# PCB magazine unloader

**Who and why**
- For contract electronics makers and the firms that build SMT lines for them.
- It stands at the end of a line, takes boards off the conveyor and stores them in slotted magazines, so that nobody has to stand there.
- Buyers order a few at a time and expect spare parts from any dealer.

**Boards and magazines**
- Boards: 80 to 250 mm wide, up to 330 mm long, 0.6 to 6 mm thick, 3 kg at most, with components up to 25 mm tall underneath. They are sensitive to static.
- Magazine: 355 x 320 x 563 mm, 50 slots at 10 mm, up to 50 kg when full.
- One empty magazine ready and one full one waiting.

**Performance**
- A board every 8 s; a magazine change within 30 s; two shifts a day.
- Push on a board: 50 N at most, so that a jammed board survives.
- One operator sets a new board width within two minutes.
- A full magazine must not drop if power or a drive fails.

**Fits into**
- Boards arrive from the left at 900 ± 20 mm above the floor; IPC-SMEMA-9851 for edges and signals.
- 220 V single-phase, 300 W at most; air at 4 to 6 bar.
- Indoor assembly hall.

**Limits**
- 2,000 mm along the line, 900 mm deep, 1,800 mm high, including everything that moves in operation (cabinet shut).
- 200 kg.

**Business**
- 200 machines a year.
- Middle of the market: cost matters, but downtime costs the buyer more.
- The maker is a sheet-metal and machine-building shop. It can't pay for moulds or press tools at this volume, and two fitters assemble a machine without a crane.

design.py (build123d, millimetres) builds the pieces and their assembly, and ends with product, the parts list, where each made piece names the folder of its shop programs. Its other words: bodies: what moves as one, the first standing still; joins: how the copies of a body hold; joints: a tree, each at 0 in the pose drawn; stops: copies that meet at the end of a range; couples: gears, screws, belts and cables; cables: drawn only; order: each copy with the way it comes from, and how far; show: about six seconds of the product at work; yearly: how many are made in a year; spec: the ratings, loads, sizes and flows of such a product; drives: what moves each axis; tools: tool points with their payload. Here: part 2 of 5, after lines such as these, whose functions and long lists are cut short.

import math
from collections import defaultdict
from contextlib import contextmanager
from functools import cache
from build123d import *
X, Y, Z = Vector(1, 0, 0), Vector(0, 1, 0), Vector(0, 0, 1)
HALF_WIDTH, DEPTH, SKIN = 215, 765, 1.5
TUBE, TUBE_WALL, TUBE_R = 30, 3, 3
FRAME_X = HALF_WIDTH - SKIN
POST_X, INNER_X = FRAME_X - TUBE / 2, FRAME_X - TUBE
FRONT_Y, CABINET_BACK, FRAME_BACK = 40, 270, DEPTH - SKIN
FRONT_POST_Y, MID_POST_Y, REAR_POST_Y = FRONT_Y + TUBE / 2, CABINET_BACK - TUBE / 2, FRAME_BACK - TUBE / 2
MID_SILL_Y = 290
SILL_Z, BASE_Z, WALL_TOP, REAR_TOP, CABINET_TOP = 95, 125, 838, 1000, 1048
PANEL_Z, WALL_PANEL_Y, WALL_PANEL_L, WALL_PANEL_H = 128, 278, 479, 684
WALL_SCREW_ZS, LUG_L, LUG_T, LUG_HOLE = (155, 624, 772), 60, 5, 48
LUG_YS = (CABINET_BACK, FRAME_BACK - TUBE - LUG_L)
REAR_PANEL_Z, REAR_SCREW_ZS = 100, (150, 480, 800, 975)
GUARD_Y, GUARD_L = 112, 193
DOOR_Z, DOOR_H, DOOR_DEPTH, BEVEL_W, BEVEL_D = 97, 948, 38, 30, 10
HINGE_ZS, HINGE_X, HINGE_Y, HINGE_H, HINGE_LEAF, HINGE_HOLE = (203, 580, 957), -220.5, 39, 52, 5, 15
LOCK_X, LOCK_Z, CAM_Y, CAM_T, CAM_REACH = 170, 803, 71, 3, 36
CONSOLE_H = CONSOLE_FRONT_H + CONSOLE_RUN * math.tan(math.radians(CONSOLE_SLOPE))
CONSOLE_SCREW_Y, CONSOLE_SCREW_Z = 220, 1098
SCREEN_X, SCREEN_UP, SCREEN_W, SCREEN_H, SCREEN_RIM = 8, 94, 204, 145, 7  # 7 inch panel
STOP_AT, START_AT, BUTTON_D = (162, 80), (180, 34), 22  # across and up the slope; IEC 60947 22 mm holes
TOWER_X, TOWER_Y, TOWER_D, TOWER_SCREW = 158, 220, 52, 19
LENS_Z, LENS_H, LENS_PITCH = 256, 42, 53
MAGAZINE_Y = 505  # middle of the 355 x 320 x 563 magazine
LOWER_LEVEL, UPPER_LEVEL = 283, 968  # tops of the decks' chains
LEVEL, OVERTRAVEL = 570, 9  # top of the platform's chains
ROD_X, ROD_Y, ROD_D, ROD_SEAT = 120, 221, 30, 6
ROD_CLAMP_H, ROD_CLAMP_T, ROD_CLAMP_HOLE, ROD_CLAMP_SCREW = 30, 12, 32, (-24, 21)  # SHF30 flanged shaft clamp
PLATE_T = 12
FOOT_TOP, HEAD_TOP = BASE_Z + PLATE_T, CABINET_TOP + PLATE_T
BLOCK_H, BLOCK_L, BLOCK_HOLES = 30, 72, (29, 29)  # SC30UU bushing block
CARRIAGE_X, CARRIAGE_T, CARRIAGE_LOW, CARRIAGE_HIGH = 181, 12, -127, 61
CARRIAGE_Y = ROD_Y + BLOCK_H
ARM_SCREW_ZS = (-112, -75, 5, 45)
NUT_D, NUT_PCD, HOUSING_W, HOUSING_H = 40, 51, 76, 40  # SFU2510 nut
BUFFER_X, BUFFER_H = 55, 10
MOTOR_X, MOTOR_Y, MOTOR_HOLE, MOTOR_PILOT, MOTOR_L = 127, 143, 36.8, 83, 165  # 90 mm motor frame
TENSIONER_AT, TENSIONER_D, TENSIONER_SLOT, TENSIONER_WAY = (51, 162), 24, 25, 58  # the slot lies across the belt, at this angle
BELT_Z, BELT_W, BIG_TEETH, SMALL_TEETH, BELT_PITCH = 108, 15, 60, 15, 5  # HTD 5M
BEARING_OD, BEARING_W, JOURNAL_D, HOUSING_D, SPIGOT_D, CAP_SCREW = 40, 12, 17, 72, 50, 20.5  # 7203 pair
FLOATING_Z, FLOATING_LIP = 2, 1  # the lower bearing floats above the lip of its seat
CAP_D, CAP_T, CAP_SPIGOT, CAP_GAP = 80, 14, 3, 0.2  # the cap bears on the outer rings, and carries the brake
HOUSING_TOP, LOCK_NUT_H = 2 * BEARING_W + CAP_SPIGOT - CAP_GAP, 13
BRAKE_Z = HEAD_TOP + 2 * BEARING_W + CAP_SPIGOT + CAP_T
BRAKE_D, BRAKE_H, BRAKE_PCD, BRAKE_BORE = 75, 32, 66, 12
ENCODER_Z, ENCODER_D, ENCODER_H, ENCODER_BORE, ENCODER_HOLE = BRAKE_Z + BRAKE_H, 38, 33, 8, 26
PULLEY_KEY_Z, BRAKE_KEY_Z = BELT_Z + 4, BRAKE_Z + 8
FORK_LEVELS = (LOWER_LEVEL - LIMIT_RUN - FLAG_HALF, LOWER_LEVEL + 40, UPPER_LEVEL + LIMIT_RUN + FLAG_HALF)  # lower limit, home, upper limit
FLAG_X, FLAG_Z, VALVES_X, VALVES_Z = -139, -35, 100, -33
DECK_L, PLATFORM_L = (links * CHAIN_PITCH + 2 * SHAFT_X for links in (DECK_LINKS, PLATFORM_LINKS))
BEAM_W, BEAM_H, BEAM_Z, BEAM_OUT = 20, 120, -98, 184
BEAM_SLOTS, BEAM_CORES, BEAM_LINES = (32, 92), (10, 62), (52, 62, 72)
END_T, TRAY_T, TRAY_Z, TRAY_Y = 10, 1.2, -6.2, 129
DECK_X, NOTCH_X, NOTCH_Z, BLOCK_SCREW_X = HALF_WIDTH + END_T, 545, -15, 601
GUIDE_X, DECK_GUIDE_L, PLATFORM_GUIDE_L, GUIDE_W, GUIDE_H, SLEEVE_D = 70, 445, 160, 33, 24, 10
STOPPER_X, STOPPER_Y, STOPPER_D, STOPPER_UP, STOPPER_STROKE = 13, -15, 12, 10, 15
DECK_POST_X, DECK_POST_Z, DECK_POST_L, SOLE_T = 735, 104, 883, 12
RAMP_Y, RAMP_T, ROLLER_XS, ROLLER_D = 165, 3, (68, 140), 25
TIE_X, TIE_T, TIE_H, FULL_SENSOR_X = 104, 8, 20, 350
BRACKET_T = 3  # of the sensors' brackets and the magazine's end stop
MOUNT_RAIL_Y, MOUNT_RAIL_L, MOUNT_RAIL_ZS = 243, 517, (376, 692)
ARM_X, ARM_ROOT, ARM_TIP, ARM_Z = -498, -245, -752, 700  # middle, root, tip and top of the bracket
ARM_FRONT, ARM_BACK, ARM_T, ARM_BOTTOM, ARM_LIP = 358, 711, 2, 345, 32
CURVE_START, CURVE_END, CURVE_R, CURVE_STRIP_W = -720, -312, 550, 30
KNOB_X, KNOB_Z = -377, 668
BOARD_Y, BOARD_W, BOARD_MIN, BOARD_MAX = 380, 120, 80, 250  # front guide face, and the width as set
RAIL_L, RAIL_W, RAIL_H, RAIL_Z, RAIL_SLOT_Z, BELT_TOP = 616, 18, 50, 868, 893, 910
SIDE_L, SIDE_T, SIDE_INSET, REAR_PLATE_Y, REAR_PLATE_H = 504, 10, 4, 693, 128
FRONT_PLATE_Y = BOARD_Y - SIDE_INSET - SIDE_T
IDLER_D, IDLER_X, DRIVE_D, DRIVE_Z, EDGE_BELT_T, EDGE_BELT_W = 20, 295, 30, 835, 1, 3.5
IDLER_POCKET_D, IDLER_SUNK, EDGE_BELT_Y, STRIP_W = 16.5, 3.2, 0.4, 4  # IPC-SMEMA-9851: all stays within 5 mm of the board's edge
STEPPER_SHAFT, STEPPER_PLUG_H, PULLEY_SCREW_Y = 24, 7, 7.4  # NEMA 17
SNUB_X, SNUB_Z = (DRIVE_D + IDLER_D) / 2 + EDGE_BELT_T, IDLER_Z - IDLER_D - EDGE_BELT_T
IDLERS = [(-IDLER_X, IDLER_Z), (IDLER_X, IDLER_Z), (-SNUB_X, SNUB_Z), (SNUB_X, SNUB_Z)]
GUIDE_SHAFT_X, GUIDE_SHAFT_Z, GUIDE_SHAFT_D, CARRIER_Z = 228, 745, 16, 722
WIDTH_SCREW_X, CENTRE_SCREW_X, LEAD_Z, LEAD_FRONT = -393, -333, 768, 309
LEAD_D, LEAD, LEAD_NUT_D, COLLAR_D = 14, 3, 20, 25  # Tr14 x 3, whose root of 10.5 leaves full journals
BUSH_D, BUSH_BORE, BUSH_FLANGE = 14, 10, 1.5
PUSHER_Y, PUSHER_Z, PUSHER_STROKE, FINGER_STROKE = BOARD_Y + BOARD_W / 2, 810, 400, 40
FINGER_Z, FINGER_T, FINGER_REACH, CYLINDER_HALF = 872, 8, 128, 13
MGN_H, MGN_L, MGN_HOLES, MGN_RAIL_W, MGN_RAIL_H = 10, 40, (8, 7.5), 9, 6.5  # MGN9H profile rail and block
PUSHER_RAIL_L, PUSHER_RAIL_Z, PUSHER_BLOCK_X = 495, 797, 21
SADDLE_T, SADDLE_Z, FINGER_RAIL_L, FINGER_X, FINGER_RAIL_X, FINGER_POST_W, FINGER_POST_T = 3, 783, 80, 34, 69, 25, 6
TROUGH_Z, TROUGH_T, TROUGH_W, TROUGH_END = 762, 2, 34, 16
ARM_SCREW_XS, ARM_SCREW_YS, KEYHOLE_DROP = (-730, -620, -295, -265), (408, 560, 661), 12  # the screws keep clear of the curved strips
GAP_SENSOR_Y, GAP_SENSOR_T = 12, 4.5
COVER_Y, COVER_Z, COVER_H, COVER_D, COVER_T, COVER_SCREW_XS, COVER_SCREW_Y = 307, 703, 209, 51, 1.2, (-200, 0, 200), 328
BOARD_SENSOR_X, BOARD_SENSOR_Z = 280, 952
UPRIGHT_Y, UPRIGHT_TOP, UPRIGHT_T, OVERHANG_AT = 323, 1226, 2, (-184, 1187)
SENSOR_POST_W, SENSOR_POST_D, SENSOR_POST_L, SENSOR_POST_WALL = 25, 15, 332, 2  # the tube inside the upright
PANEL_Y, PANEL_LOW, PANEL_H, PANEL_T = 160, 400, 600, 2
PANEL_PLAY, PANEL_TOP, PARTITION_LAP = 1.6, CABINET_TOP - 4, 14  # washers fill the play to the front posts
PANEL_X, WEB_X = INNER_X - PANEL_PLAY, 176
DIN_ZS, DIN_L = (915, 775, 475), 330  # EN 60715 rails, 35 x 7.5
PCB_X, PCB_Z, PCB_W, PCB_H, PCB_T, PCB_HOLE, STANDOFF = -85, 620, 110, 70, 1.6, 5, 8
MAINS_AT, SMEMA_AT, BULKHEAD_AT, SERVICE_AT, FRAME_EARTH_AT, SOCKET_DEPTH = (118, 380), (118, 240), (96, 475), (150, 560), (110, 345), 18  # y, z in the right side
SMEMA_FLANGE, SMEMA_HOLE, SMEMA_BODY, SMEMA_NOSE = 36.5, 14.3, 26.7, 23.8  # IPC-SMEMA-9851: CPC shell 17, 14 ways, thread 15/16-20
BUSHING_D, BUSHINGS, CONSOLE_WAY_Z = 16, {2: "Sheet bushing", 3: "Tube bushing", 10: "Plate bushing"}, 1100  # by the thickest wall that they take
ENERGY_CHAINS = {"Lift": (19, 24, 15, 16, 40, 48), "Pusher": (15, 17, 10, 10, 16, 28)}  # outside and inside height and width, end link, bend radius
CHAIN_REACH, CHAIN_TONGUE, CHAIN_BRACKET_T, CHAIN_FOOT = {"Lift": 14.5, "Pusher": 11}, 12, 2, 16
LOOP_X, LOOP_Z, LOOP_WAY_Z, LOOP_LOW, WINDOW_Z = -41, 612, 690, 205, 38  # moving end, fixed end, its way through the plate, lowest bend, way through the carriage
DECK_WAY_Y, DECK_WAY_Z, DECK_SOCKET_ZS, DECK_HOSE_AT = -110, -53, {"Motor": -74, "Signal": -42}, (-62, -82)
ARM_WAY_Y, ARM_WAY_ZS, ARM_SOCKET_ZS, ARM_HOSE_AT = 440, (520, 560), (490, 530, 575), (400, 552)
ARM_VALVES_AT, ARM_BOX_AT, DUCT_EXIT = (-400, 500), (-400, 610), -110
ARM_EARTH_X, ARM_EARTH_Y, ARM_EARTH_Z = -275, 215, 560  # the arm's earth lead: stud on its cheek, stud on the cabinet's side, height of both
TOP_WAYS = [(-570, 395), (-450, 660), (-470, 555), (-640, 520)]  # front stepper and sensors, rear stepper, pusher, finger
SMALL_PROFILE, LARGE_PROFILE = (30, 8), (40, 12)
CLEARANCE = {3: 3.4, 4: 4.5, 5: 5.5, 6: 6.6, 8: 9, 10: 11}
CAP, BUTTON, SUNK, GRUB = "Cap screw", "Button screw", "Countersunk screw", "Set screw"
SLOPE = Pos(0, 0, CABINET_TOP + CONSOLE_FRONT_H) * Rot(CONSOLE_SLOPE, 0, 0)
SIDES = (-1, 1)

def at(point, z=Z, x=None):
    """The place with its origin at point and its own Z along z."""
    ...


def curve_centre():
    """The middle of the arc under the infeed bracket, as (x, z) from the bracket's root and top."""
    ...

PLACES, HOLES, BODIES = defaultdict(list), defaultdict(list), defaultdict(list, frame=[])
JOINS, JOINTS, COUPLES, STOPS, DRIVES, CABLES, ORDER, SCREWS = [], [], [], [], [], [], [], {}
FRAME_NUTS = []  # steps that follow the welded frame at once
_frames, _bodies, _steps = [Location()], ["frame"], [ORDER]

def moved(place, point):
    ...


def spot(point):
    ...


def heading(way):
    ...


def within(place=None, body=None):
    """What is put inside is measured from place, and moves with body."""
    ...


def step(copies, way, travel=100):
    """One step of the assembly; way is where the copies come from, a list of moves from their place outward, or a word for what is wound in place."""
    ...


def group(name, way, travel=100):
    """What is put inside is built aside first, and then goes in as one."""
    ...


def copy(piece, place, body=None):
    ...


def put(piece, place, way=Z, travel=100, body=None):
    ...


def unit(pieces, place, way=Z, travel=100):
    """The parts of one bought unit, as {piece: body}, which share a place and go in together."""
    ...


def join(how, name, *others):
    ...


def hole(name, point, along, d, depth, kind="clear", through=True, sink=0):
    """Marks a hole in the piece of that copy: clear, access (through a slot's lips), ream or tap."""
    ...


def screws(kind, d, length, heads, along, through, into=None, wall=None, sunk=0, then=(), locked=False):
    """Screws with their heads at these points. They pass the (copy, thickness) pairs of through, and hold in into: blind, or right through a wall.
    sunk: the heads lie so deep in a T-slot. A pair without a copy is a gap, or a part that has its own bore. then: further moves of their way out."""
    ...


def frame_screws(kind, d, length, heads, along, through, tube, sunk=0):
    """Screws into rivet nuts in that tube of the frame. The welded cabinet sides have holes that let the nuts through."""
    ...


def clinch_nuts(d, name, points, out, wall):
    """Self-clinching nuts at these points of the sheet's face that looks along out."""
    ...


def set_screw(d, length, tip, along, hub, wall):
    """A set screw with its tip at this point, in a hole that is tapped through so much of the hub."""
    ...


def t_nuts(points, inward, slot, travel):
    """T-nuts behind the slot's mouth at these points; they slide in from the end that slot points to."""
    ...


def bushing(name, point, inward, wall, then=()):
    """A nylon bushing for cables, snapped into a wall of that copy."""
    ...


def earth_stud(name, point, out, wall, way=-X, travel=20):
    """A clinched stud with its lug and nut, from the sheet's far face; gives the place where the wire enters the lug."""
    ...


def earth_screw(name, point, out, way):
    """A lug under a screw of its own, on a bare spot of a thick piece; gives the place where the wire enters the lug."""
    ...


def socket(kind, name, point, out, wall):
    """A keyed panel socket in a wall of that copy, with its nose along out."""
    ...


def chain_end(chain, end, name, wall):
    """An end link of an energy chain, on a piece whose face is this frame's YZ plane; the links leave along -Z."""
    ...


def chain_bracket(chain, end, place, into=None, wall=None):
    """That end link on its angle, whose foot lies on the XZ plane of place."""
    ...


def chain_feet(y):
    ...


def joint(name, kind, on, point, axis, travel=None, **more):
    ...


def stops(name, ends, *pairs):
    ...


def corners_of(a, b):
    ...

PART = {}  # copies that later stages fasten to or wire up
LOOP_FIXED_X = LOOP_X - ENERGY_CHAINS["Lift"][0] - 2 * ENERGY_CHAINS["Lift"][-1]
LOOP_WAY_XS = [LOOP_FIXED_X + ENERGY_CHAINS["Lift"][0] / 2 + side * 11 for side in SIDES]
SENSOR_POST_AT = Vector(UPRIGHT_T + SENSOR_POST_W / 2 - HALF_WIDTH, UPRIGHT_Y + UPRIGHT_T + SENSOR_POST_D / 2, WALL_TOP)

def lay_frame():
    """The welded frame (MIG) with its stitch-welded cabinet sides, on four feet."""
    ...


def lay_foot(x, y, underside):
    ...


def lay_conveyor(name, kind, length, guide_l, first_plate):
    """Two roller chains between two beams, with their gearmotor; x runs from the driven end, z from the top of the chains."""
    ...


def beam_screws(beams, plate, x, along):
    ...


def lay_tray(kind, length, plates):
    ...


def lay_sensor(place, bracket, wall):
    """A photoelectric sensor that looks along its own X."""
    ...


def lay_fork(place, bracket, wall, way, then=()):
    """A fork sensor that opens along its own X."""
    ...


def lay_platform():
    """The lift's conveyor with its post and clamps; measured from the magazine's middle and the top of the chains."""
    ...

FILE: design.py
def lay_lift():
    """Rods, ball screw and carriage between the foot plate and the head plate; the motor drives from below."""
    travel = [LOWER_LEVEL - OVERTRAVEL - LEVEL, UPPER_LEVEL + OVERTRAVEL - LEVEL]
    axis, buffer_y = Vector(0, ROD_Y, 0), CARRIAGE_Y + 5
    joint("lift", "slide", "frame", axis + Z * LEVEL, Z, travel)
    joint("lift screw", "hinge", "frame", axis, Z)
    joint("lift motor", "hinge", "frame", (MOTOR_X, MOTOR_Y, 0), Z)
    joint("tension roller", "hinge", "frame", (*TENSIONER_AT, 0), Z)
    with group("foot plate", [Z * 40, Y * DEPTH]):
        foot = put("Foot plate", (0, ROD_Y, BASE_Z))
        _, roller = unit({"Tension roller stud": None, "Tension roller": "tension roller"}, (*TENSIONER_AT, BASE_Z), -Z, 40)
        put("Washer M8", (*TENSIONER_AT, FOOT_TOP), Z, 20)
        put("Nut M8", (*TENSIONER_AT, FOOT_TOP + 1.6), Z, 20)
        rods = [put("Guide rod", (side * ROD_X, ROD_Y, FOOT_TOP - ROD_SEAT)) for side in SIDES]
        screws(CAP, 10, 25, [(side * ROD_X, ROD_Y, BASE_Z) for side in SIDES], Z, [(foot, PLATE_T - ROD_SEAT)], rods)
        low = lay_buffers(foot, buffer_y, FOOT_TOP, Z)
        case, rotor = unit({"Lift motor": None, "Lift motor rotor": "lift motor"}, (MOTOR_X, MOTOR_Y, FOOT_TOP), Z, 60)
        hole(foot, (MOTOR_X, MOTOR_Y, BASE_Z), Z, MOTOR_PILOT + 0.3, PLATE_T)
        screws(CAP, 6, 20, [(MOTOR_X + dx, MOTOR_Y + dy, FOOT_TOP + 10) for dx, dy in corners_of(MOTOR_HOLE, MOTOR_HOLE)], -Z, [(case, 10)], foot, PLATE_T, then=[Z * 180], locked=True)
        PART["motor earth"] = earth_screw(case, (MOTOR_X - 59, MOTOR_Y - 28, FOOT_TOP + 70), -Y, Z)
    for sill, y in (("Cross sill-1", FRONT_POST_Y), ("Cross sill-2", MID_SILL_Y)):
        frame_screws(CAP, 6, 25, [(x, y, FOOT_TOP) for x in (-150, 0, 150)], -Z, [(foot, PLATE_T)], sill)

    with group("carriage", Z, 1000), within(Pos(0, 0, LEVEL), "lift"):
        plate = put("Carriage plate", (0, CARRIAGE_Y, 0))
        for x in (-ROD_X, ROD_X):
            for z in (CARRIAGE_LOW + BLOCK_L / 2, CARRIAGE_HIGH - BLOCK_L / 2):
                guide = put("Bushing block", (x, ROD_Y, z), -Y, 40)
                screws(CAP, 8, 25, [(x + dx, CARRIAGE_Y + CARRIAGE_T, z + dz) for dx, dz in corners_of(*BLOCK_HOLES)], -Y, [(plate, CARRIAGE_T)], guide)
        with group("ball screw", -Y, 80):
            housing = put("Nut housing", (0, ROD_Y, -HOUSING_H / 2))
            nut, screw = copy("Ball nut", (0, ROD_Y, -HOUSING_H / 2)), copy("Ball screw", (0, ROD_Y, BASE_Z - LEVEL), "lift screw")
            step([nut, screw], -Z, 600)
            bolts = [Vector(NUT_PCD / 2, 0, -HOUSING_H / 2 - 12).rotate(Axis.Z, angle) + axis for angle in (45, 135, 225, 315)]
            screws(CAP, 6, 25, bolts, Z, [(nut, 12)], housing, locked=True)
            inner, _ = unit({"Floating bearing inner ring": "lift screw", "Floating bearing outer ring": "frame"}, axis + Z * (BASE_Z + FLOATING_Z - LEVEL), -Z, 60)
            join("press", inner, screw)  # the outer ring slides in the foot plate
        screws(CAP, 8, 25, [(dx, CARRIAGE_Y + CARRIAGE_T, dz) for dx, dz in corners_of(29, 11)], -Y, [(plate, CARRIAGE_T)], housing)
        valves = put("Valve pair", at((VALVES_X, CARRIAGE_Y + CARRIAGE_T, VALVES_Z), Y), Y, 60)
        screws(CAP, 4, 20, [(VALVES_X + side * 28, CARRIAGE_Y, VALVES_Z) for side in SIDES], Y, [(plate, CARRIAGE_T)], valves)
        chain_bracket("Lift", "moving", at((LOOP_X, ROD_Y - BLOCK_H, 0), Z, -X), housing)
        with group("platform", Y), within(Pos(0, MAGAZINE_Y, 0)):
            arms = lay_platform()
        for side, arm in zip(SIDES, arms):
            screws(CAP, 6, 25, [(side * (PLATFORM_L + END_T) / 2, CARRIAGE_Y, z) for z in ARM_SCREW_ZS], Y, [(plate, CARRIAGE_T)], arm)
    with within(Pos(0, 0, LEVEL), "lift"):
        flag = put("Limit flag", (FLAG_X, CARRIAGE_Y, FLAG_Z), [-Y * 50, X * 30, -Y * 220])
        screws(BUTTON, 4, 10, [(FLAG_X - dx, CARRIAGE_Y - SKIN, FLAG_Z) for dx in (6, 18)], Y, [(flag, SKIN)], plate, locked=True)

    with group("head plate", Z):
        head = put("Head plate", (0, ROD_Y, CABINET_TOP))
        high = lay_buffers(head, buffer_y, CABINET_TOP, -Z)
    for side, rail in zip(SIDES, ("Top rail-1", "Top rail-2")):
        frame_screws(CAP, 6, 25, [(side * POST_X, y, HEAD_TOP) for y in (162, MID_POST_Y)], -Z, [(head, PLATE_T)], rail)
    for side, rod in zip(SIDES, rods):  # the rods slide through the head plate and are clamped last, so that the frame alone sets its height
        with within(Pos(side * ROD_X, ROD_Y, HEAD_TOP)):
            with group(f"rod clamp {len(PLACES['Rod clamp']) + 1}", Z, 50):
                clamp = put("Rod clamp", (0, 0, 0))
                screws(CAP, 6, 20, [(10, *ROD_CLAMP_SCREW)], -X, [(clamp, 9), (None, 2)], clamp, 9)
            screws(CAP, 8, 25, [(dx * ROD_CLAMP_HOLE, 0, ROD_CLAMP_T) for dx in SIDES], -Z, [(clamp, ROD_CLAMP_T)], head, PLATE_T)
            join("clamp", clamp, rod)
    seat = put("Bearing housing", axis + Z * HEAD_TOP, Z, 120)
    for k in range(2):
        inner, _ = unit({"Fixed bearing inner ring": "lift screw", "Fixed bearing outer ring": None}, axis + Z * (HEAD_TOP + k * BEARING_W), Z, 110)
        join("press", inner, screw)
    cap_z = HEAD_TOP + 2 * BEARING_W
    put("Bearing lock nut", axis + Z * cap_z, Z, 90, "lift screw")
    cap = put("Bearing cap", axis + Z * cap_z, Z, 90)
    screws(SUNK, 5, 50, [(dx, ROD_Y + dy, BRAKE_Z) for dx, dy in corners_of(CAP_SCREW, CAP_SCREW)], -Z, [(cap, CAP_T), (None, CAP_GAP), (seat, HOUSING_TOP)], head, PLATE_T)
    # Brake and encoder sit on the screw itself: they hold and watch the platform whatever the belt does
    put("Brake key", axis + Z * BRAKE_KEY_Z, X, 15, "lift screw")
    brake, _ = unit({"Lift brake": None, "Lift brake disc": "lift screw"}, axis + Z * BRAKE_Z, Z, 70)
    screws(CAP, 4, 40, [axis + Vector(0, BRAKE_PCD / 2, ENCODER_Z).rotate(Axis.Z, 120 * k) for k in range(3)], -Z, [(brake, BRAKE_H)], cap, CAP_T, locked=True)
    encoder, hub = unit({"Lift encoder": None, "Lift encoder hub": "lift screw"}, axis + Z * ENCODER_Z, Z, 40)
    screws(CAP, 3, 6, [(side * ENCODER_HOLE, ROD_Y, ENCODER_Z + 1) for side in SIDES], -Z, [(encoder, 1)], brake)
    with within(body="lift screw"):
        set_screw(3, 4, (0, ROD_Y - ENCODER_BORE / 2, ENCODER_Z + 6), Y, hub, 4)
    for level in FORK_LEVELS:
        lay_fork(at((-INNER_X + 2, CABINET_BACK - TUBE, level + FLAG_Z), -Y, X), "Left mid post-1", TUBE_WALL, Z, [X * 28, Z * 240])

    with within(body="lift motor"):
        put("Motor key", (MOTOR_X, MOTOR_Y, PULLEY_KEY_Z), -X, 10)
        small = put("Motor pulley", (MOTOR_X, MOTOR_Y, BELT_Z), -Z, 50)
        set_screw(4, 5, (MOTOR_X, MOTOR_Y + 5.5, BELT_Z - 5.5), -Y, small, 5.5)
    with within(body="lift screw"):
        put("Screw key", axis + Z * PULLEY_KEY_Z, X, 10)
        big = put("Screw pulley", axis + Z * BELT_Z, -Z, 50)
        set_screw(5, 8, (-JOURNAL_D / 2 + 0.5, ROD_Y, BELT_Z - 5.5), X, big, 10)
    belt = put("Lift belt", axis + Z * BELT_Z, "wound")  # endless, slipped on while the roller is slack
    guard = put("Belt guard", (0, GUARD_Y, SILL_Z - SKIN), -Z, 40)
    for side, sill in zip(SIDES, ("Side sill-1", "Side sill-2")):
        frame_screws(BUTTON, 5, 12, [(side * POST_X, GUARD_Y + dy, SILL_Z - SKIN) for dy in (20, GUARD_L - 50)], Z, [(guard, SKIN)], sill)
    stops("lift", travel, (plate, low[0]), (plate, high[0]))
    COUPLES.append({"follows": "lift screw", "drive": "lift", "ratio": -36, "between": [screw, nut], "unit": True})
    COUPLES.append({"follows": "lift motor", "drive": "lift screw", "between": [small, big], "belt": belt})
    COUPLES.append({"follows": "tension roller", "drive": "lift screw", "between": [roller, big], "belt": belt, "crossed": True})
    DRIVES.append({"joint": "lift", "by": [case, rotor], "rated": 1500, "peak": 2200, "speed": 58, "brake": True})


def lay_buffers(plate, y, z, way):
    for side in SIDES:
        hole(plate, (side * BUFFER_X, y, z), -way, 6, PLATE_T, "tap")
    return [put("Rubber buffer", at((side * BUFFER_X, y, z), way), way, 30) for side in SIDES]


def lay_walls():
    with group("wall panel", -X):
        panel = put("Wall panel", (-HALF_WIDTH, WALL_PANEL_Y, PANEL_Z))
        bushing(panel, (-FRAME_X, *ARM_HOSE_AT), -X, SKIN)
        for z in ARM_SOCKET_ZS:
            socket("Signal", panel, (-HALF_WIDTH, ARM_WAY_Y, z), -X, SKIN)
    heads = [(-HALF_WIDTH, y + LUG_HOLE, z) for y in LUG_YS for z in WALL_SCREW_ZS]
    screws(BUTTON, 4, 10, heads, X, [(panel, SKIN)], [f"Wall lug-{k + 1}" for k in range(len(heads))], LUG_T)
    rear = put("Rear panel", (0, DEPTH, REAR_PANEL_Z), Y)
    for side, post in zip(SIDES, ("Left rear post-1", "Right rear post-1")):
        frame_screws(BUTTON, 5, 12, [(side * POST_X, DEPTH, z) for z in REAR_SCREW_ZS], -Y, [(rear, SKIN)], post)
    frame_screws(BUTTON, 5, 12, [(0, DEPTH, SILL_Z + TUBE / 2)], -Y, [(rear, SKIN)], "Rear sill-1")
    studs = [Vector(SENSOR_POST_AT.X, UPRIGHT_Y, WALL_TOP + z) for z in (30, SENSOR_POST_L - 30)]
    with group("sensor upright", [-Y * 25, Z * 450]):
        upright = put("Sensor upright", (-HALF_WIDTH, UPRIGHT_Y, WALL_TOP))
        for point in studs:
            hole(upright, point, Y, 4, UPRIGHT_T, "ream")
            hole("Sensor post-1", point + Y * UPRIGHT_T, Y, CLEARANCE[4], SENSOR_POST_D)
            join("press", put("Upright stud", at(point, Y), -Y, 30), upright)
        x, z = OVERHANG_AT
        clinch_nuts(4, upright, [(x - 16, UPRIGHT_Y + UPRIGHT_T, z + side * 8) for side in SIDES], Y, UPRIGHT_T)
        sensor = put("Overhang sensor", at((x, UPRIGHT_Y, z), -Y), -Y, 40)
        hole(upright, (x, UPRIGHT_Y, z), Y, 12, UPRIGHT_T)
        screws(CAP, 4, 8, [(x - 16, UPRIGHT_Y - 3, z + side * 8) for side in SIDES], Y, [(sensor, 3)])
    step([copy("Nut M4", at(point + Y * (UPRIGHT_T + SENSOR_POST_D), Y)) for point in studs], Y, 20)


def lay_stopper(plate):
    """A spring holds its pin up in the magazine's way; air draws it down only while the platform stands at this deck."""
    joint("stopper", "slide", "frame", (STOPPER_X, STOPPER_Y, 0), Z, [-STOPPER_STROKE, 0])
    case, pin = unit({"Stopper cylinder": None, "Stopper pin": "stopper"}, (STOPPER_X, STOPPER_Y, 0), X, 40)
    screws(BUTTON, 5, 16, [(-END_T, STOPPER_Y + dy, dz - 45) for dy, dz in corners_of(13, 17)], X, [(plate, END_T)], case, locked=True)
    stops("stopper", (-STOPPER_STROKE, 0), (pin, case), (pin, case))
    DRIVES.append({"joint": "stopper", "by": [case, pin], "rated": 80, "peak": 105, "speed": 100})


def lay_decks():
    """Two conveyors on the frame's right side, two posts, and the roller ramp."""
    cell, depth = SMALL_PROFILE
    post_x, slot_zs = DECK_POST_X - DECK_X, [BEAM_Z + z for z in BEAM_SLOTS]
    for name, level in (("lower deck", LOWER_LEVEL), ("upper deck", UPPER_LEVEL)):
        with within(Pos(DECK_X, MAGAZINE_Y, level)):
            with group(name, X):
                inner = put("Deck root plate", (-END_T, 0, 0))
                for kind, z in DECK_SOCKET_ZS.items():
                    socket(kind, inner, (-END_T, DECK_WAY_Y, z), -X, END_T)
                if level == UPPER_LEVEL:
                    bushing(inner, (-END_T, *DECK_HOSE_AT), X, END_T)
                    lay_stopper(inner)
                beams = lay_conveyor(name, "Deck", DECK_L, DECK_GUIDE_L, inner)
                if level == LOWER_LEVEL:
                    t_nuts([(FULL_SENSOR_X, BEAM_OUT, slot_zs[1])], -Y, X, 340)
                for side in SIDES:
                    t_nuts([(post_x + dx * cell / 2, side * BEAM_OUT, z) for dx in SIDES for z in slot_zs], -side * Y, X, 150)
                outer = put("Deck end plate", (DECK_L, 0, 0), X)
                beam_screws(beams, outer, DECK_L + END_T, -X)
                for side, word, beam in zip(SIDES, ("Front", "Rear"), beams):
                    corner = put(f"{word} lead-in block", (NOTCH_X, side * BEAM_OUT, NOTCH_Z), Z, 50)
                    screws(CAP, 5, 100, [(BLOCK_SCREW_X, side * (BEAM_OUT - 14.5), BEAM_Z)], Z, [(beam, NOTCH_Z - BEAM_Z)], corner)
                lay_tray("Deck", DECK_L, (inner, outer))
                PART[f"{name} end"] = outer
            for y, skin, post in ((MID_POST_Y, "Right cabinet side-1", "Right mid post-1"), (REAR_POST_Y, "Rear panel-1", "Right rear post-1")):
                frame_screws(CAP, 6, 25, [(0, y - MAGAZINE_Y, z) for z in (-78, -28)], -X, [(inner, END_T), (skin, SKIN)], post)
            for kind, z in DECK_SOCKET_ZS.items():
                put(f"Angled {kind.lower()} plug", at((-END_T, DECK_WAY_Y, z), -X), [-X * 15, Z * 150, X * 900])
    for side in SIDES:
        y = MAGAZINE_Y + side * (BEAM_OUT + cell / 2)
        with group(f"deck post {len(PLACES['Deck post']) + 1}", side * Y):
            post = put("Deck post", at((DECK_POST_X, y, DECK_POST_Z), Z, -side * X))
            sole = put("Post sole", (DECK_POST_X, y, DECK_POST_Z - SOLE_T), -Z, 30)
            screws(SUNK, 6, 25, [(DECK_POST_X + dx * cell / 2, y, DECK_POST_Z - SOLE_T) for dx in SIDES], Z, [(sole, SOLE_T)], post)
            hole(sole, (DECK_POST_X, y, DECK_POST_Z - SOLE_T), Z, 12, SOLE_T, "tap")
            lay_foot(DECK_POST_X, y, DECK_POST_Z - SOLE_T)
            join("press", put("Small end cap", (DECK_POST_X, y, DECK_POST_Z + DECK_POST_L), Z, 30), post)
        heads = [(DECK_POST_X + dx * cell / 2, y + side * (cell / 2 - depth), level + z) for dx in SIDES for level in (LOWER_LEVEL, UPPER_LEVEL) for z in slot_zs]
        screws(CAP, 6, 30, heads, -side * Y, [(post, cell - depth)], sunk=depth)
    with within(Pos(DECK_X, MAGAZINE_Y, LOWER_LEVEL)):
        sensor = put("Deck full sensor", at((FULL_SENSOR_X, BEAM_OUT, slot_zs[1]), Y, Z), Y, 40)
        screws(CAP, 6, 10, [(FULL_SENSOR_X, BEAM_OUT + 3, slot_zs[1])], -Y, [(sensor, 3)], locked=True)
    with within(Pos(DECK_X + DECK_L + END_T, MAGAZINE_Y, LOWER_LEVEL)):
        ramp, inside = put("Ramp bracket", (0, 0, 0), X), RAMP_Y - RAMP_T
        screws(BUTTON, 6, 12, [(RAMP_T, y, z - 42) for y, z in corners_of(RAMP_Y - 15, 20)], -X, [(ramp, RAMP_T)], PART["lower deck end"], END_T)
        tie = put("Ramp tie", (TIE_X, 0, -16))
        for side in SIDES:
            screws(BUTTON, 3, 10, [(TIE_X, side * RAMP_Y, -16 + dz) for dz in (-5, 5)], -side * Y, [(ramp, RAMP_T)], tie)
        for k, x in enumerate(ROLLER_XS, 1):
            joint(f"ramp roller {k}", "hinge", "frame", (x, 0, -ROLLER_D / 2), Y)
            spindle, _ = unit({"Roller spindle": None, "Ramp roller": f"ramp roller {k}"}, at((x, -inside, -ROLLER_D / 2), Y))
            for side in SIDES:
                screws(CAP, 6, 12, [(x, side * RAMP_Y, -ROLLER_D / 2)], -side * Y, [(ramp, RAMP_T)], spindle, locked=True)


def lay_board_rail(word, plate):
    """A rail with its belt and stepper on top of plate; measured from the middle of its guide face, with Y toward the board."""
    carrier, drive = _bodies[-1], f"{word} belt"
    rail = put("Board rail", (0, 0, RAIL_Z))
    screws(CAP, 5, 60, [(x, -SIDE_INSET - SIDE_T / 2, RAIL_Z + RAIL_H) for x in (-170, 170)], -Z, [(rail, RAIL_H)], plate)
    strip = put("Belt strip", (0, 0, BELT_TOP - EDGE_BELT_T), Y, 20)
    screws(SUNK, 4, 12, [(x, STRIP_W, BELT_TOP - 7.5) for x in (-245, -80, 80, 245)], -Y, [(strip, STRIP_W)], rail)
    for side in SIDES:
        cap = put("Rail end cap", (side * (RAIL_L / 2 + 1.5), 0, RAIL_Z), side * X, 20)
        end, through = side * (RAIL_L / 2 + 3), [(cap, 3)]
        if word == "front" and side > 0:  # a sensor looks down into the gap between rails and magazine
            with group("gap sensor", X, 30):
                lug = put("Gap sensor bracket", (end, 0, RAIL_Z))
                sensor = put("Gap sensor", (end + SKIN, GAP_SENSOR_Y, BOARD_SENSOR_Z), X, 20)
                screws(BUTTON, 3, 6, [(end, GAP_SENSOR_Y, BOARD_SENSOR_Z + dz) for dz in (-4, 6)], X, [(lug, SKIN)], sensor, GAP_SENSOR_T)
            end, through = end + SKIN, [(lug, SKIN), *through]
        screws(BUTTON, 3, 10, [(end, -RAIL_W / 2, RAIL_Z + z) for z in (8, RAIL_H - 8)], -side * X, through, rail)
    face = -SIDE_INSET - SIDE_T
    joint(drive, "hinge", carrier, (0, 0, DRIVE_Z), Y if word == "front" else -Y)
    case, rotor = unit({"Belt stepper": None, "Stepper rotor": drive}, at((0, face, DRIVE_Z), Y), -Y, 50)
    hole(plate, (0, face, DRIVE_Z), Y, 22.3, SIDE_T)  # NEMA 17 pilot
    screws(CAP, 3, 14, [(dx, -SIDE_INSET, DRIVE_Z + dz) for dx, dz in corners_of(15.5, 15.5)], -Y, [(plate, SIDE_T)], case, locked=True)
    with within(body=drive):
        pulley = put("Belt pulley", at((0, 0, DRIVE_Z), Y), Y, 30)
        set_screw(3, 4, (0, PULLEY_SCREW_Y, DRIVE_Z - 2), Z, pulley, 5)
    wheels = []
    for k, (x, z) in enumerate(IDLERS, 1):
        idler = f"{word} idler {k}"
        joint(idler, "hinge", carrier, (x, 0, z), Y if word == "front" else -Y)
        put("Washer M4", at((x, -IDLER_SUNK, z), Y), Y, 20)
        with group(idler, Y, 20):
            wheel = put("Belt idler", at((x, 0, z), Y), body=idler)
            _, outer = unit({"Idler bearing inner ring": None, "Idler bearing outer ring": idler}, at((x, 0.8 - IDLER_SUNK, z), Y), Y, 20)
        join("press", outer, wheel)
        screws(BUTTON, 4, 12, [(x, 5.8 - IDLER_SUNK, z)], -Y, [(None, 5.8)], rail, locked=True)
        wheels.append((idler, wheel, z == SNUB_Z))
    belt = put("Edge belt", (0, EDGE_BELT_Y, DRIVE_Z), "wound")  # endless, stretched over the flanges
    COUPLES.extend({"follows": idler, "drive": drive, "between": [wheel, pulley], "belt": belt, **({"crossed": True} if snub else {})} for idler, wheel, snub in wheels)
    DRIVES.append({"joint": drive, "by": [case, rotor], "rated": 0.3, "peak": 0.4, "speed": 760})
    return rail


def lay_carrier(plate, face, out, screw_x, other_x, name):
    """Ball bushings and the lead screw's nut on a carrier plate; their flanges lie on face, which looks along out."""
    for side in SIDES:
        x = ARM_X + side * GUIDE_SHAFT_X
        guide = put("Flanged bushing", at((x, face, GUIDE_SHAFT_Z), out), out, 50)
        hole(plate, (x, face, GUIDE_SHAFT_Z), -out, 28.2, SIDE_T)  # LMK16UU
        screws(CAP, 4, 16, [Vector(x + dx, face, GUIDE_SHAFT_Z + dz) + out * 6 for dx, dz in corners_of(13.4, 13.4)], -out, [(guide, 6)], plate, SIDE_T)
    hole(plate, (screw_x, face, LEAD_Z), -out, LEAD_NUT_D + 0.2, SIDE_T)
    hole(plate, (other_x, face, LEAD_Z), -out, COLLAR_D + 4, SIDE_T)
    joint(f"{name} screw", "hinge", "frame", (screw_x, 0, LEAD_Z), Y)
    nut, screw = copy("Lead nut", at((screw_x, face, LEAD_Z), out)), copy("Lead screw", at((screw_x, LEAD_FRONT, LEAD_Z), Y), f"{name} screw")
    step([nut, screw], out, 400)
    screws(CAP, 4, 12, [Vector(screw_x + side * 16.5, face, LEAD_Z) + out * 5 for side in SIDES], -out, [(nut, 5)], plate, SIDE_T)
    COUPLES.append({"follows": f"{name} screw", "drive": name, "ratio": -360 / LEAD, "between": [screw, nut], "unit": True})
    travel = next(j["range"] for j in JOINTS if j["name"] == name)
    ends, collars = sorted((face + out.Y * 5, face - out.Y * 20)), []
    for side, end, run in zip(SIDES, ends, travel):
        with within(body=f"{name} screw"):
            collars.append(put("Set collar", at((screw_x, end + run, LEAD_Z), side * Y), side * Y, 220))
            set_screw(4, 5, (screw_x, end + run + side * 5, LEAD_Z + LEAD_D / 2), -Z, collars[-1], (COLLAR_D - LEAD_D) / 2)
    stops(name, travel, *[(nut, collar) for collar in collars])


def lay_pusher():
    """A saddle on a profile rail, moved by a rodless cylinder; on it the finger has a rail and a cylinder of its own. The rails take the moment of the push."""
    plate = put("Pusher carrier", (ARM_X, PUSHER_Y - 16, CARRIER_Z))
    lay_carrier(plate, PUSHER_Y - 16, -Y, CENTRE_SCREW_X, WIDTH_SCREW_X, "centring")
    parked, back = ARM_X - PUSHER_STROKE / 2, PUSHER_Y - 16 + SIDE_T
    face, axis_z, rail_z = back + MGN_H + SADDLE_T, PUSHER_Z + 21, SADDLE_Z + FINGER_RAIL_L / 2
    joint("pusher", "slide", "centring", (parked, PUSHER_Y - 11, axis_z), X, [0, PUSHER_STROKE])
    joint("finger", "slide", "pusher", (parked + FINGER_X, face + 8.5, FINGER_Z), Z, [0, FINGER_STROKE])
    trough = put("Chain trough", (ARM_X, back, TROUGH_Z), Y, 40)
    screws(BUTTON, 4, 10, [(ARM_X + x, back + TROUGH_T, TROUGH_Z + 11) for x in (-180, -30)], -Y, [(trough, TROUGH_T)], plate, SIDE_T)
    with within(at((ARM_X, face + CHAIN_REACH["Pusher"], TROUGH_Z), X, Z)):
        chain_end("Pusher", "fixed", trough, TROUGH_T)
    rail = put("Pusher rail", at((ARM_X, back, PUSHER_RAIL_Z), Y), Y, 30)
    screws(CAP, 3, 10, [(ARM_X + x, back + MGN_RAIL_H - 3, PUSHER_RAIL_Z) for x in (-220, -140, -60, 0, 60, 140, 220)], -Y, [(rail, MGN_RAIL_H - 3)], plate, SIDE_T, 3)
    blocks = [put("Pusher block", at((parked + side * PUSHER_BLOCK_X, back, PUSHER_RAIL_Z), Y), -X, 100, "pusher") for side in (1, -1)]
    barrel, slider = copy("Pusher cylinder", (ARM_X, PUSHER_Y - 11, PUSHER_Z)), copy("Pusher slider", (parked, PUSHER_Y - 11, PUSHER_Z), "pusher")
    step([barrel, slider], Z)
    with within(body="pusher"):
        saddle = put("Pusher saddle", (parked, face - SADDLE_T, SADDLE_Z), Y, 30)
        for side, guide in zip((1, -1), blocks):
            screws(SUNK, 3, 6, [(parked + side * PUSHER_BLOCK_X + dx, face, PUSHER_RAIL_Z + dz) for dx, dz in corners_of(*MGN_HOLES)], -Y, [(saddle, SADDLE_T)], guide, locked=True)
        screws(SUNK, 4, 12, [(parked + dx, face, axis_z + dz) for dx, dz in corners_of(20, 10)], -Y, [(saddle, SADDLE_T)], slider, locked=True)
    # The cylinder is screwed down last, with the saddle run to each end, so that it lies as the rail does
    screws(CAP, 5, 45, [(ARM_X + side * (SIDE_L / 2 - 8), PUSHER_Y - 11, PUSHER_Z + 34) for side in SIDES], -Z, [(barrel, 34)], plate, locked=True)
    with within(body="pusher"):
        height, *_, radius = ENERGY_CHAINS["Pusher"]
        chain_bracket("Pusher", "moving", at((parked, face, TROUGH_Z + height + 2 * radius), X, -Z), saddle, SADDLE_T)
        case, rod = unit({"Finger cylinder": None, "Finger cylinder rods": "finger"}, (parked + FINGER_X, face, FINGER_Z - 10), Y, 40)
        screws(SUNK, 4, 20, [(parked + FINGER_X, face + 17, FINGER_Z - z) for z in (20, 57)], -Y, [(case, 17)], saddle, SADDLE_T, locked=True)
        rail = put("Finger rail", at((parked + FINGER_RAIL_X, face, rail_z), Y, Z), Y, 30)
        screws(CAP, 3, 6, [(parked + FINGER_RAIL_X, face + MGN_RAIL_H - 3, rail_z + dz) for dz in (-30, 10, 30)], -Y, [(rail, MGN_RAIL_H - 3)], saddle, SADDLE_T, 3, locked=True)
    with within(Pos(parked, 0, 0), "finger"):
        guide = put("Finger block", at((FINGER_RAIL_X, face, SADDLE_Z + MGN_L / 2), Y, Z), Z, 90)
        post = put("Finger post", (FINGER_RAIL_X, face + MGN_H, SADDLE_Z), Y, 30)
        screws(SUNK, 3, 10, [(FINGER_RAIL_X + dx, face + MGN_H + FINGER_POST_T, SADDLE_Z + MGN_L / 2 + dz) for dz, dx in corners_of(*MGN_HOLES)], -Y, [(post, FINGER_POST_T)], guide, locked=True)
        finger = put("Pusher finger", (0, PUSHER_Y, FINGER_Z), Z, 40)
        screws(SUNK, 3, 16, [(FINGER_RAIL_X + side * 5, face + MGN_H + FINGER_POST_T / 2, FINGER_Z + FINGER_T) for side in SIDES], -Z, [(finger, FINGER_T)], post, locked=True)
        screws(SUNK, 4, 16, [(FINGER_X + side * 16, face + 8.5, FINGER_Z + FINGER_T) for side in SIDES], -Z, [(finger, FINGER_T)], rod, 8, locked=True)
    stops("pusher", (0, PUSHER_STROKE), (slider, barrel), (slider, barrel))
    stops("finger", (0, FINGER_STROKE), (rod, case), (rod, case))
    DRIVES.append({"joint": "pusher", "by": [barrel, slider], "rated": 40, "peak": 40, "speed": 300})  # the regulator ends at 2 bar
    DRIVES.append({"joint": "finger", "by": [case, rod], "rated": 30, "peak": 31, "speed": 200})


def lay_bushes(plate, face, out):
    for x in (WIDTH_SCREW_X, CENTRE_SCREW_X):
        hole(plate, (x, face, LEAD_Z), -out, BUSH_D, SIDE_T, "ream")
        join("press", put("Lead screw bush", at((x, face, LEAD_Z), out), out, 30), plate)
    for side in SIDES:
        hole(plate, (ARM_X + side * GUIDE_SHAFT_X, face, GUIDE_SHAFT_Z), -out, GUIDE_SHAFT_D + 0.03, SIDE_T, "ream")

def lay_infeed():
    """The infeed conveyor and pusher on their bracket, which hangs on two slotted rails."""
    cell, depth = SMALL_PROFILE
    slot_zs = (MOUNT_RAIL_ZS[0] + cell / 2, MOUNT_RAIL_ZS[1] - cell / 2)
    points = [[(ARM_ROOT, y, z) for y in ARM_SCREW_YS] for z in slot_zs]
    hooks = points[1][::2]
    for z, row in zip(MOUNT_RAIL_ZS, points):
        rail = put("Mounting rail", at((-HALF_WIDTH - cell / 2, MOUNT_RAIL_Y, z), Y, Z), -X)
        t_nuts(row, X, Y, 400)
        for y, skin, post in ((MID_POST_Y, "Left cabinet side-1", "Left mid post-1"), (REAR_POST_Y, "Wall panel-1", "Left rear post-1")):
            frame_screws(CAP, 6, 35, [(ARM_ROOT + depth, y, z + side * cell / 2) for side in SIDES], X, [(rail, cell - depth), (skin, SKIN)], post, depth)
        if z == MOUNT_RAIL_ZS[1]:
            under = (-HALF_WIDTH - cell / 2, ARM_FRONT - 22, z - cell)
            t_nuts([under], Z, -Y, 120)
            put("Arm stop lever", at(under, -Z, Y), -Z, 30)
        for side, y in zip(SIDES, (MOUNT_RAIL_Y, MOUNT_RAIL_Y + MOUNT_RAIL_L)):
            join("press", put("Small end cap", at((-HALF_WIDTH - cell / 2, y, z), side * Y, Z), side * Y, 30), rail)

    narrow, wide = BOARD_MIN - BOARD_W, BOARD_MAX - BOARD_W
    # The two settings bound each other, as the pusher is always set between the rails; each range is given with the other's end
    joint("width", "slide", "frame", (ARM_X, BOARD_Y + BOARD_W, GUIDE_SHAFT_Z), Y, [narrow, wide], after={"centring": narrow / 2})
    joint("centring", "slide", "frame", (ARM_X, PUSHER_Y, GUIDE_SHAFT_Z), Y, [narrow / 2, wide / 2], after={"width": wide})
    screws(CAP, 6, 10, [(x - 3, y, z) for x, y, z in hooks], X, [], locked=True)  # the arm hangs on these by its keyholes while all six are tightened
    with group("infeed", [Z * KEYHOLE_DROP, -X * 150]):
        with group("infeed bracket", Z):
            bracket = put("Infeed bracket", (ARM_ROOT, ARM_FRONT, ARM_Z))
            cheek = put("Bracket cheek", (ARM_ROOT, ARM_BACK - ARM_T, ARM_Z), -Z)
            back = put("Bracket back", (ARM_ROOT, ARM_FRONT + ARM_T, ARM_BOTTOM), X)
            centre = curve_centre()
            strips = [put("Curved strip", (ARM_ROOT + centre.X, y, ARM_Z + centre.Y), -Z) for y in (ARM_FRONT + ARM_T, ARM_BACK - ARM_T - CURVE_STRIP_W)]
            for piece, strip in zip((bracket, cheek), strips):
                join("weld", piece, back, strip)
            join("weld", bracket, cheek)
        for x, y in TOP_WAYS:
            bushing(bracket, (x, y, ARM_Z), -Z, ARM_T)
        hole(bracket, (KNOB_X + 53, ARM_FRONT, KNOB_Z - 2), Y, 10, ARM_T)
        hole(bracket, (KNOB_X, ARM_FRONT, KNOB_Z), Y, 28.5, ARM_T)
        put("Pusher regulator", at((KNOB_X, ARM_FRONT + ARM_T, KNOB_Z), -Y), Y, 60)
        put("Regulator ring nut", at((KNOB_X, ARM_FRONT, KNOB_Z), -Y), -Y, 50)
        lay_infeed_air(bracket)
        PART["infeed earth"] = earth_stud(bracket, (ARM_EARTH_X, ARM_FRONT + ARM_T, ARM_EARTH_Z), -Y, ARM_T, X)
        with group("board conveyor", Z):
            with within(body="centring"):
                lay_pusher()
            with within(body="width"):
                carrier_y = BOARD_Y + BOARD_W + SIDE_INSET
                with group("rear rail", Y, 260):
                    carrier = put("Rail carrier", (ARM_X, carrier_y, CARRIER_Z))
                    with within(at((ARM_X, BOARD_Y + BOARD_W, 0), Z, -X)):
                        lay_board_rail("rear", carrier)
                lay_carrier(carrier, carrier_y + SIDE_T, Y, WIDTH_SCREW_X, CENTRE_SCREW_X, "width")
            for side in SIDES:
                put("Guide shaft", at((ARM_X + side * GUIDE_SHAFT_X, FRONT_PLATE_Y, GUIDE_SHAFT_Z), Y), Y, 360)
            with group("front rail", -Y):
                front = put("Front side plate", (ARM_X, FRONT_PLATE_Y, ARM_Z))
                lay_bushes(front, FRONT_PLATE_Y + SIDE_T, Y)
                with within(Pos(ARM_X, BOARD_Y, 0)):
                    rail = lay_board_rail("front", front)
            with group("rear plate", Y):
                rear = put("Rear side plate", (ARM_X, REAR_PLATE_Y, ARM_Z))
                lay_bushes(rear, REAR_PLATE_Y, -Y)
            for plate, y in ((front, FRONT_PLATE_Y), (rear, REAR_PLATE_Y)):
                for side in SIDES:
                    wall = SIDE_L / 2 - GUIDE_SHAFT_X - GUIDE_SHAFT_D / 2
                    set_screw(5, 8, (ARM_X + side * (SIDE_L / 2 - wall), y + SIDE_T / 2, GUIDE_SHAFT_Z), -side * X, plate, wall)
        for plate, y in ((front, FRONT_PLATE_Y), (rear, REAR_PLATE_Y)):
            screws(BUTTON, 5, 16, [(x, y + SIDE_T / 2, ARM_Z - ARM_T) for x in ARM_SCREW_XS], Z, [(bracket, ARM_T)], plate, then=[-Z * 360])
            for x in ARM_SCREW_XS[2:]:  # the driver's way through the back's flange
                hole(back, (x, y + SIDE_T / 2, ARM_BOTTOM), Z, 12, 3)
        to_rail = lambda lug, x, t: screws(BUTTON, 4, 16, [(x + side * 5, BOARD_Y - RAIL_W - t, RAIL_SLOT_Z) for side in SIDES], Y, [(lug, t), (None, 5)], rail, RAIL_W - 5)
        for k, x in enumerate((ARM_X + dx for dx in COVER_SCREW_XS), 1):
            with group(f"cover lug {k}", -Y, 60):
                lug = put("Cover lug", (x, BOARD_Y - RAIL_W, RAIL_SLOT_Z))
                clinch_nuts(4, lug, [(x, COVER_SCREW_Y, COVER_Z + COVER_H - COVER_T - 2)], -Z, 2)
            to_rail(lug, x, 2)
        for x in (ARM_X + side * BOARD_SENSOR_X for side in SIDES):
            lug = put("Sensor bracket", (x, BOARD_Y - RAIL_W, RAIL_SLOT_Z), -Y, 60)
            to_rail(lug, x, BRACKET_T)
            lay_sensor(at((x - 14, BOARD_Y + 14, BOARD_SENSOR_Z), X, -Z), lug, BRACKET_T)
        join("glue", put("Cable duct", (ARM_X, FRONT_PLATE_Y, RAIL_Z), -Y, 30), front)
        cover = put("Rear cover", (ARM_X, REAR_PLATE_Y, ARM_Z + REAR_PLATE_H), Y)
        for side in SIDES:
            screws(BUTTON, 4, 10, [(ARM_X + side * (SIDE_L / 2 + COVER_T), REAR_PLATE_Y + SIDE_T / 2, ARM_Z + z) for z in (70, 112)], -side * X, [(cover, COVER_T)], rear)
    screws(CAP, 6, 10, [(x - 3, y, z) for row in points for x, y, z in row if (x, y, z) not in hooks], X, [(back, 3)], then=[-X * 70, -Z * 400], locked=True)
    for z in ARM_SOCKET_ZS:
        put("Straight signal plug", at((-HALF_WIDTH, ARM_WAY_Y, z), -X), -X, 30)
    cover = put("Infeed cover", (ARM_X, COVER_Y, COVER_Z), -Y)
    for x in (WIDTH_SCREW_X, CENTRE_SCREW_X):
        hole(cover, (x, COVER_Y, LEAD_Z), Y, 18, COVER_T)
    screws(BUTTON, 4, 6, [(ARM_X + x, COVER_SCREW_Y, COVER_Z + COVER_H) for x in COVER_SCREW_XS], -Z, [(cover, COVER_T)])


def lay_infeed_air(bracket):
    """The pusher's two valves and the arm's junction box hang under the bracket's top."""
    point = Vector(*ARM_VALVES_AT, ARM_Z - ARM_T)
    valves = put("Valve pair", at(point, -Z), -Z, 60)
    screws(BUTTON, 4, 10, [point + (side * 28, 0, ARM_T) for side in SIDES], -Z, [(bracket, ARM_T)], valves)
    point = Vector(*ARM_BOX_AT, ARM_Z - ARM_T)
    clinch_nuts(4, bracket, [point + (side * 36, 0, ARM_T) for side in SIDES], Z, ARM_T)
    box = put("Junction box", at(point, -Z), -Z, 60)
    screws(CAP, 4, 8, [point + (side * 36, 0, -3) for side in SIDES], Z, [(box, 3)])


DIN_ROWS = [  # piece, width, height, depth
    [("Circuit breaker", 36, 82, 72), ("Mains filter", 40, 80, 68), ("Power supply", 55, 90, 104), ("Safety relay", 23, 96, 100), ("Contactor", 45, 77, 84), ("Inverter", 68, 110, 104)],
    [("PLC", 150, 90, 78), ("Stepper driver", 26, 86, 62), ("Stepper driver", 26, 86, 62), ("Motor relay module", 70, 80, 58)],
    [("Earth terminal", 24, 48, 42), ("Terminal strip", 160, 48, 46), ("Motor capacitors", 90, 44, 50)],
]


def lay_electrics():
    """The electrical plate behind the door, the air supply, and the sockets in the cabinet's right side."""
    side_panel = "Right cabinet side-1"
    for piece, (y, z) in (("Mains socket", MAINS_AT), ("Air bulkhead", BULKHEAD_AT)):
        hole(side_panel, (HALF_WIDTH, y, z), -X, BUTTON_D + 0.3, SKIN)
        put(piece, at((HALF_WIDTH, y, z), X), X, 50)
        put("Panel ring nut", at((FRAME_X, y, z), -X), [-X * 40, -Y * 250])
    y, z = SMEMA_AT
    hole(side_panel, (HALF_WIDTH, y, z), -X, SMEMA_BODY + 0.5, SKIN)
    line, seats = put("SMEMA socket", at((HALF_WIDTH, y, z), X), X, 50), [(y + dy, z + dz) for dy, dz in corners_of(SMEMA_HOLE, SMEMA_HOLE)]
    screws(BUTTON, 3, 10, [(HALF_WIDTH + 2.4, *seat) for seat in seats], -X, [(line, 2.4), (side_panel, SKIN)])
    step([copy("Nut M3", at((FRAME_X, *seat), -X)) for seat in seats], -X, 20)
    y, z = SERVICE_AT
    air = put("Air service unit", at((HALF_WIDTH, y, z), X), X, 80)
    hole(side_panel, (HALF_WIDTH, y, z + 12), -X, 12, SKIN)
    screws(BUTTON, 5, 10, [(FRAME_X, y + side * 16, z) for side in SIDES], X, [(side_panel, SKIN)], air, then=[-X * 15, -Y * 250])
    laps = [(x, PANEL_LOW + PARTITION_LAP / 2) for x in (-166, 0, 166)]
    with group("electrical plate", [-Z * 32, -Y * 200]):
        plate = put("Electrical plate", (0, PANEL_Y, PANEL_LOW))
        anchor, rail_ends = Pos(LOOP_FIXED_X, PANEL_Y + PANEL_T, LOOP_Z), [side * (DIN_L / 2 - 5) for side in SIDES]
        clinch_nuts(4, plate, [(x, PANEL_Y + PANEL_T, z) for x, z in [(x, z) for z in DIN_ZS for x in rail_ends] + laps], Y, PANEL_T)
        clinch_nuts(4, plate, [moved(anchor, point) for point in chain_feet(-PANEL_T)], -Y, PANEL_T)
        chain_bracket("Lift", "fixed", anchor)
        for x in LOOP_WAY_XS:
            bushing(plate, (x, PANEL_Y, LOOP_WAY_Z), Y, PANEL_T)
        PART["plate earth"] = earth_stud(plate, (-95, PANEL_Y + PANEL_T, PANEL_LOW + 28), -Y, PANEL_T)
        for dx, dz in corners_of(PCB_W / 2 - PCB_HOLE, PCB_H / 2 - PCB_HOLE):
            hole(plate, (PCB_X + dx, PANEL_Y, PCB_Z + dz), Y, 4.2, PANEL_T, "ream")
            join("press", put("Board standoff", at((PCB_X + dx, PANEL_Y + PANEL_T, PCB_Z + dz), -Y), Y, 30), plate)
        board_y = PANEL_Y + PANEL_T - STANDOFF
        put("Interface board", at((PCB_X, board_y, PCB_Z), -Y), -Y, 40)
        screws(CAP, 3, 6, [(PCB_X + dx, board_y - PCB_T, PCB_Z + dz) for dx, dz in corners_of(PCB_W / 2 - PCB_HOLE, PCB_H / 2 - PCB_HOLE)], Y, [])
        for k, (z, row) in enumerate(zip(DIN_ZS, DIN_ROWS), 1):
            with group(f"rail row {k}", -Y, 130):
                rail, x = put("DIN rail", at((0, PANEL_Y, z), -Y)), 16 - DIN_L / 2
                for piece, width, height, depth in row:
                    device = put(piece, at((x + width / 2, PANEL_Y, z), -Y), -Y, 30)
                    join("snap", device, rail)
                    PART[device] = (x + width / 2, z, height / 2)
                    x += width + 5
            screws(BUTTON, 4, 6, [(x, PANEL_Y - 1, z) for x in rail_ends], Y, [(rail, 1)])
    for side, post in zip(SIDES, ("Left front post-1", "Right front post-1")):
        seats = [Vector(side * PANEL_X, FRONT_POST_Y, PANEL_LOW + z) for z in (20, PANEL_H - 20)]
        step([copy("Washer M6", at(seat, side * X)) for seat in seats], -Y, 40)
        frame_screws(BUTTON, 5, 12, [seat - side * X * PANEL_T for seat in seats], side * X, [(plate, PANEL_T), (None, PANEL_PLAY)], post)
    partition = put("Partition", (0, PANEL_Y, FOOT_TOP), [Z * 8, -Y * 200])
    screws(BUTTON, 4, 10, [(x, PANEL_Y - SKIN, z) for x, z in laps], Y, [(partition, SKIN)])
    screws(BUTTON, 4, 10, [(x, PANEL_Y - 14, FOOT_TOP + SKIN) for x in (-150, 10)], -Z, [(partition, SKIN)], "Foot plate-1", PLATE_T)
    PART["foot earth"] = earth_screw("Foot plate-1", (-60, 110, FOOT_TOP), Z, -X)


def lay_console():
    """The sloped console with screen, buttons and signal tower."""
    for side, word in zip(SIDES, ("left", "right")):
        with group(f"{word} console lug", Z, 40):
            lug = put("Console lug", at((side * FRAME_X, CONSOLE_SCREW_Y, HEAD_TOP), Z, side * X))
            clinch_nuts(6, lug, [(side * (FRAME_X - 3), CONSOLE_SCREW_Y, CONSOLE_SCREW_Z)], -side * X, 3)
        screws(BUTTON, 5, 10, [(side * (FRAME_X - 22), CONSOLE_SCREW_Y + dy, HEAD_TOP + 3) for dy in (-10, 10)], -Z, [(lug, 3)], "Head plate-1", PLATE_T)
    with group("console", Z, 150):
        with group("console shell", Z):
            skirt = put("Console skirt", (0, 0, CABINET_TOP))
            top = put("Console top", (0, 0, CABINET_TOP))
            join("weld", skirt, top)
        bushing(top, (OVERHANG_AT[0], CABINET_BACK, CONSOLE_WAY_Z), -Y, SKIN)
        with within(SLOPE):
            screen, _ = unit({"Touchscreen": None, "Touchscreen glass": None}, (SCREEN_X, SCREEN_UP, 0), Z, 60)
            for side in SIDES:
                x = SCREEN_X + side * (SCREEN_W / 2 - SCREEN_RIM)
                clip = put("Screen clip", at((x, SCREEN_UP, -SKIN), Z, side * X), -Z, 50)
                screws(BUTTON, 4, 10, [(x - side * 10, SCREEN_UP, -30)], Z, [(clip, 2)], screen)
            put("Stop legend plate", (*STOP_AT, 0), Z, 20)
            unit({"Stop button": None, "Stop button head": None}, (*STOP_AT, 0), Z, 60)
            put("Start button", (*START_AT, 0), Z, 60)
            for x, y in (STOP_AT, START_AT):
                hole(top, (x, y, 0), -Z, BUTTON_D + 0.3, SKIN)
                put("Panel ring nut", at((x, y, -SKIN), -Z), -Z, 50)
        roof = CABINET_TOP + CONSOLE_H
        tower = copy("Signal tower", (TOWER_X, TOWER_Y, roof))
        step([tower, copy("Tower collar", (TOWER_X, TOWER_Y, roof))] + [copy("Tower lens", (TOWER_X, TOWER_Y, roof + LENS_Z + k * LENS_PITCH)) for k in range(3)], Z, 40)
        hole(top, (TOWER_X, TOWER_Y, roof), -Z, 14, SKIN)
        feet = [(TOWER_X + dx, TOWER_Y + dy) for dx, dy in corners_of(TOWER_SCREW, TOWER_SCREW)]
        screws(BUTTON, 4, 12, [(x, y, roof + 5) for x, y in feet], -Z, [(tower, 5), (top, SKIN)])
        step([copy("Nut M4", at((x, y, roof - SKIN), -Z)) for x, y in feet], -Z, 20)
    for side in SIDES:
        screws(BUTTON, 6, 10, [(side * HALF_WIDTH, CONSOLE_SCREW_Y, CONSOLE_SCREW_Z)], -side * X, [(skirt, SKIN)])


def lay_door():
    joint("door", "hinge", "frame", (HINGE_X, HINGE_Y, 0), -Z, [0, 120], after={"lock": 90}, holds_by="hand")
    joint("lock", "hinge", "door", (LOCK_X, 0, LOCK_Z), Y, [0, 90])
    with group("door leaf", [-X * 25, -Y * 150]), within(body="door"):
        door = put("Door", (0, 0, DOOR_Z))
        clinch_nuts(4, door, [(-FRAME_X, HINGE_Y - HINGE_HOLE, z + side * HINGE_HOLE) for z in HINGE_ZS for side in SIDES], X, SKIN)
        PART["door earth"] = earth_stud(door, (-135, 12, DOOR_Z), Z, SKIN)
        hole(door, (LOCK_X, 0, LOCK_Z), Y, 19.3, SKIN)
        barrel, plug = unit({"Lock barrel": None, "Lock plug": "lock"}, at((LOCK_X, 0, LOCK_Z), Y), -Y)
        put("Lock nut", at((LOCK_X, SKIN, LOCK_Z), Y), Y)
        with within(body="lock"):
            put("Lock cam", at((LOCK_X, CAM_Y, LOCK_Z), Y), Y, 10)
            screws(BUTTON, 5, 10, [(LOCK_X, CAM_Y + CAM_T, LOCK_Z)], -Y, [(None, 0.2)], plug, locked=True)
    stops("lock", (0, 90), (plug, barrel), (plug, barrel))
    for z in HINGE_ZS:
        fixed, swinging = unit({"Hinge frame leaf": None, "Hinge door leaf": "door"}, (HINGE_X, HINGE_Y, z), -X, 30)
        face = -HALF_WIDTH - HINGE_LEAF
        frame_screws(SUNK, 4, 16, [(face, HINGE_Y + HINGE_HOLE, z + side * HINGE_HOLE) for side in SIDES], X, [(fixed, HINGE_LEAF), ("Left cabinet side-1", SKIN)], "Left front post-1")
        with within(body="door"):
            screws(SUNK, 4, 12, [(face, HINGE_Y - HINGE_HOLE, z + side * HINGE_HOLE) for side in SIDES], X, [(swinging, HINGE_LEAF)])


lay_frame()
lay_lift()
lay_walls()
lay_decks()
lay_infeed()
lay_electrics()
lay_console()
lay_door()
ORDER[2:2] = FRAME_NUTS

# ---------------------------------------------------------------------------------------------- wiring and air

POWER, SIGNAL, CONTROL, EARTH, AIR = "black rubber", "dark grey plastic", "#24409a plastic", "#9bbd2a plastic", "#3a8fd0 plastic"
CHAIN = "black plastic"
TOP, BOTTOM = 1, -1
ABOVE_ROWS, UNDER_MAINS, UNDER_PLC, OVER_STRIP = 985, 842, 705, 530  # heights at which wires cross the electrical plate
LEFT_LANE, RIGHT_LANE = -166, 166
ARM_LANE_Z, OVER_HEAD = ARM_Z + 13, HEAD_TOP + 22
BULKHEAD = Vector(HALF_WIDTH - SOCKET_DEPTH, *BULKHEAD_AT)


def to(**coordinates):
    """The next corner of a cable, by the coordinates that change; r is its bend radius."""
    return coordinates


def cable(d, finish, *route):
    """A cable or hose along these corners, which are bent at 3.2 d or more. A body's name among them carries the corners that follow."""
    # The ties that bundle leads and hoses are left off
    corners, radii, body = [], [], _bodies[-1]
    for item in route:
        if isinstance(item, str):
            body = item
        elif isinstance(item, dict):
            corners.append((body, Vector(*(item.get(k, old) for k, old in zip("xyz", corners[-1][1])))))
            radii.append(item.get("r", 3.2 * d))
        else:
            corners.append((body, Vector(item)))
            radii.append(3.2 * d)
    ways = [(b - a).normalized() for (_, a), (_, b) in zip(corners, corners[1:])]
    points = [(*corners[0], ways[0])]
    for (body, corner), radius, before, after in zip(corners[1:], radii[1:], ways, ways[1:]):
        back = radius * (before - after).length / (before + after).length
        points += [(body, corner - before * back, before), (body, corner + after * back, after)]
    points.append((*corners[-1], ways[-1]))
    points = points[:1] + [new for old, new in zip(points, points[1:]) if (new[1] - old[1]).length > 0.01]
    CABLES.append({"d": d, "finish": finish, "through": [[body, spot(point), heading(way)] for body, point, way in points]})


def out_of(device, end, y, dx=0):
    x, z, half = PART[device + "-1" if device + "-1" in PART else device]
    return Vector(x + dx, y, z + end * half)


def into(device, end, dx=0):
    x, _, z = out_of(device, end, 0, dx)
    return to(x=x), to(z=z)
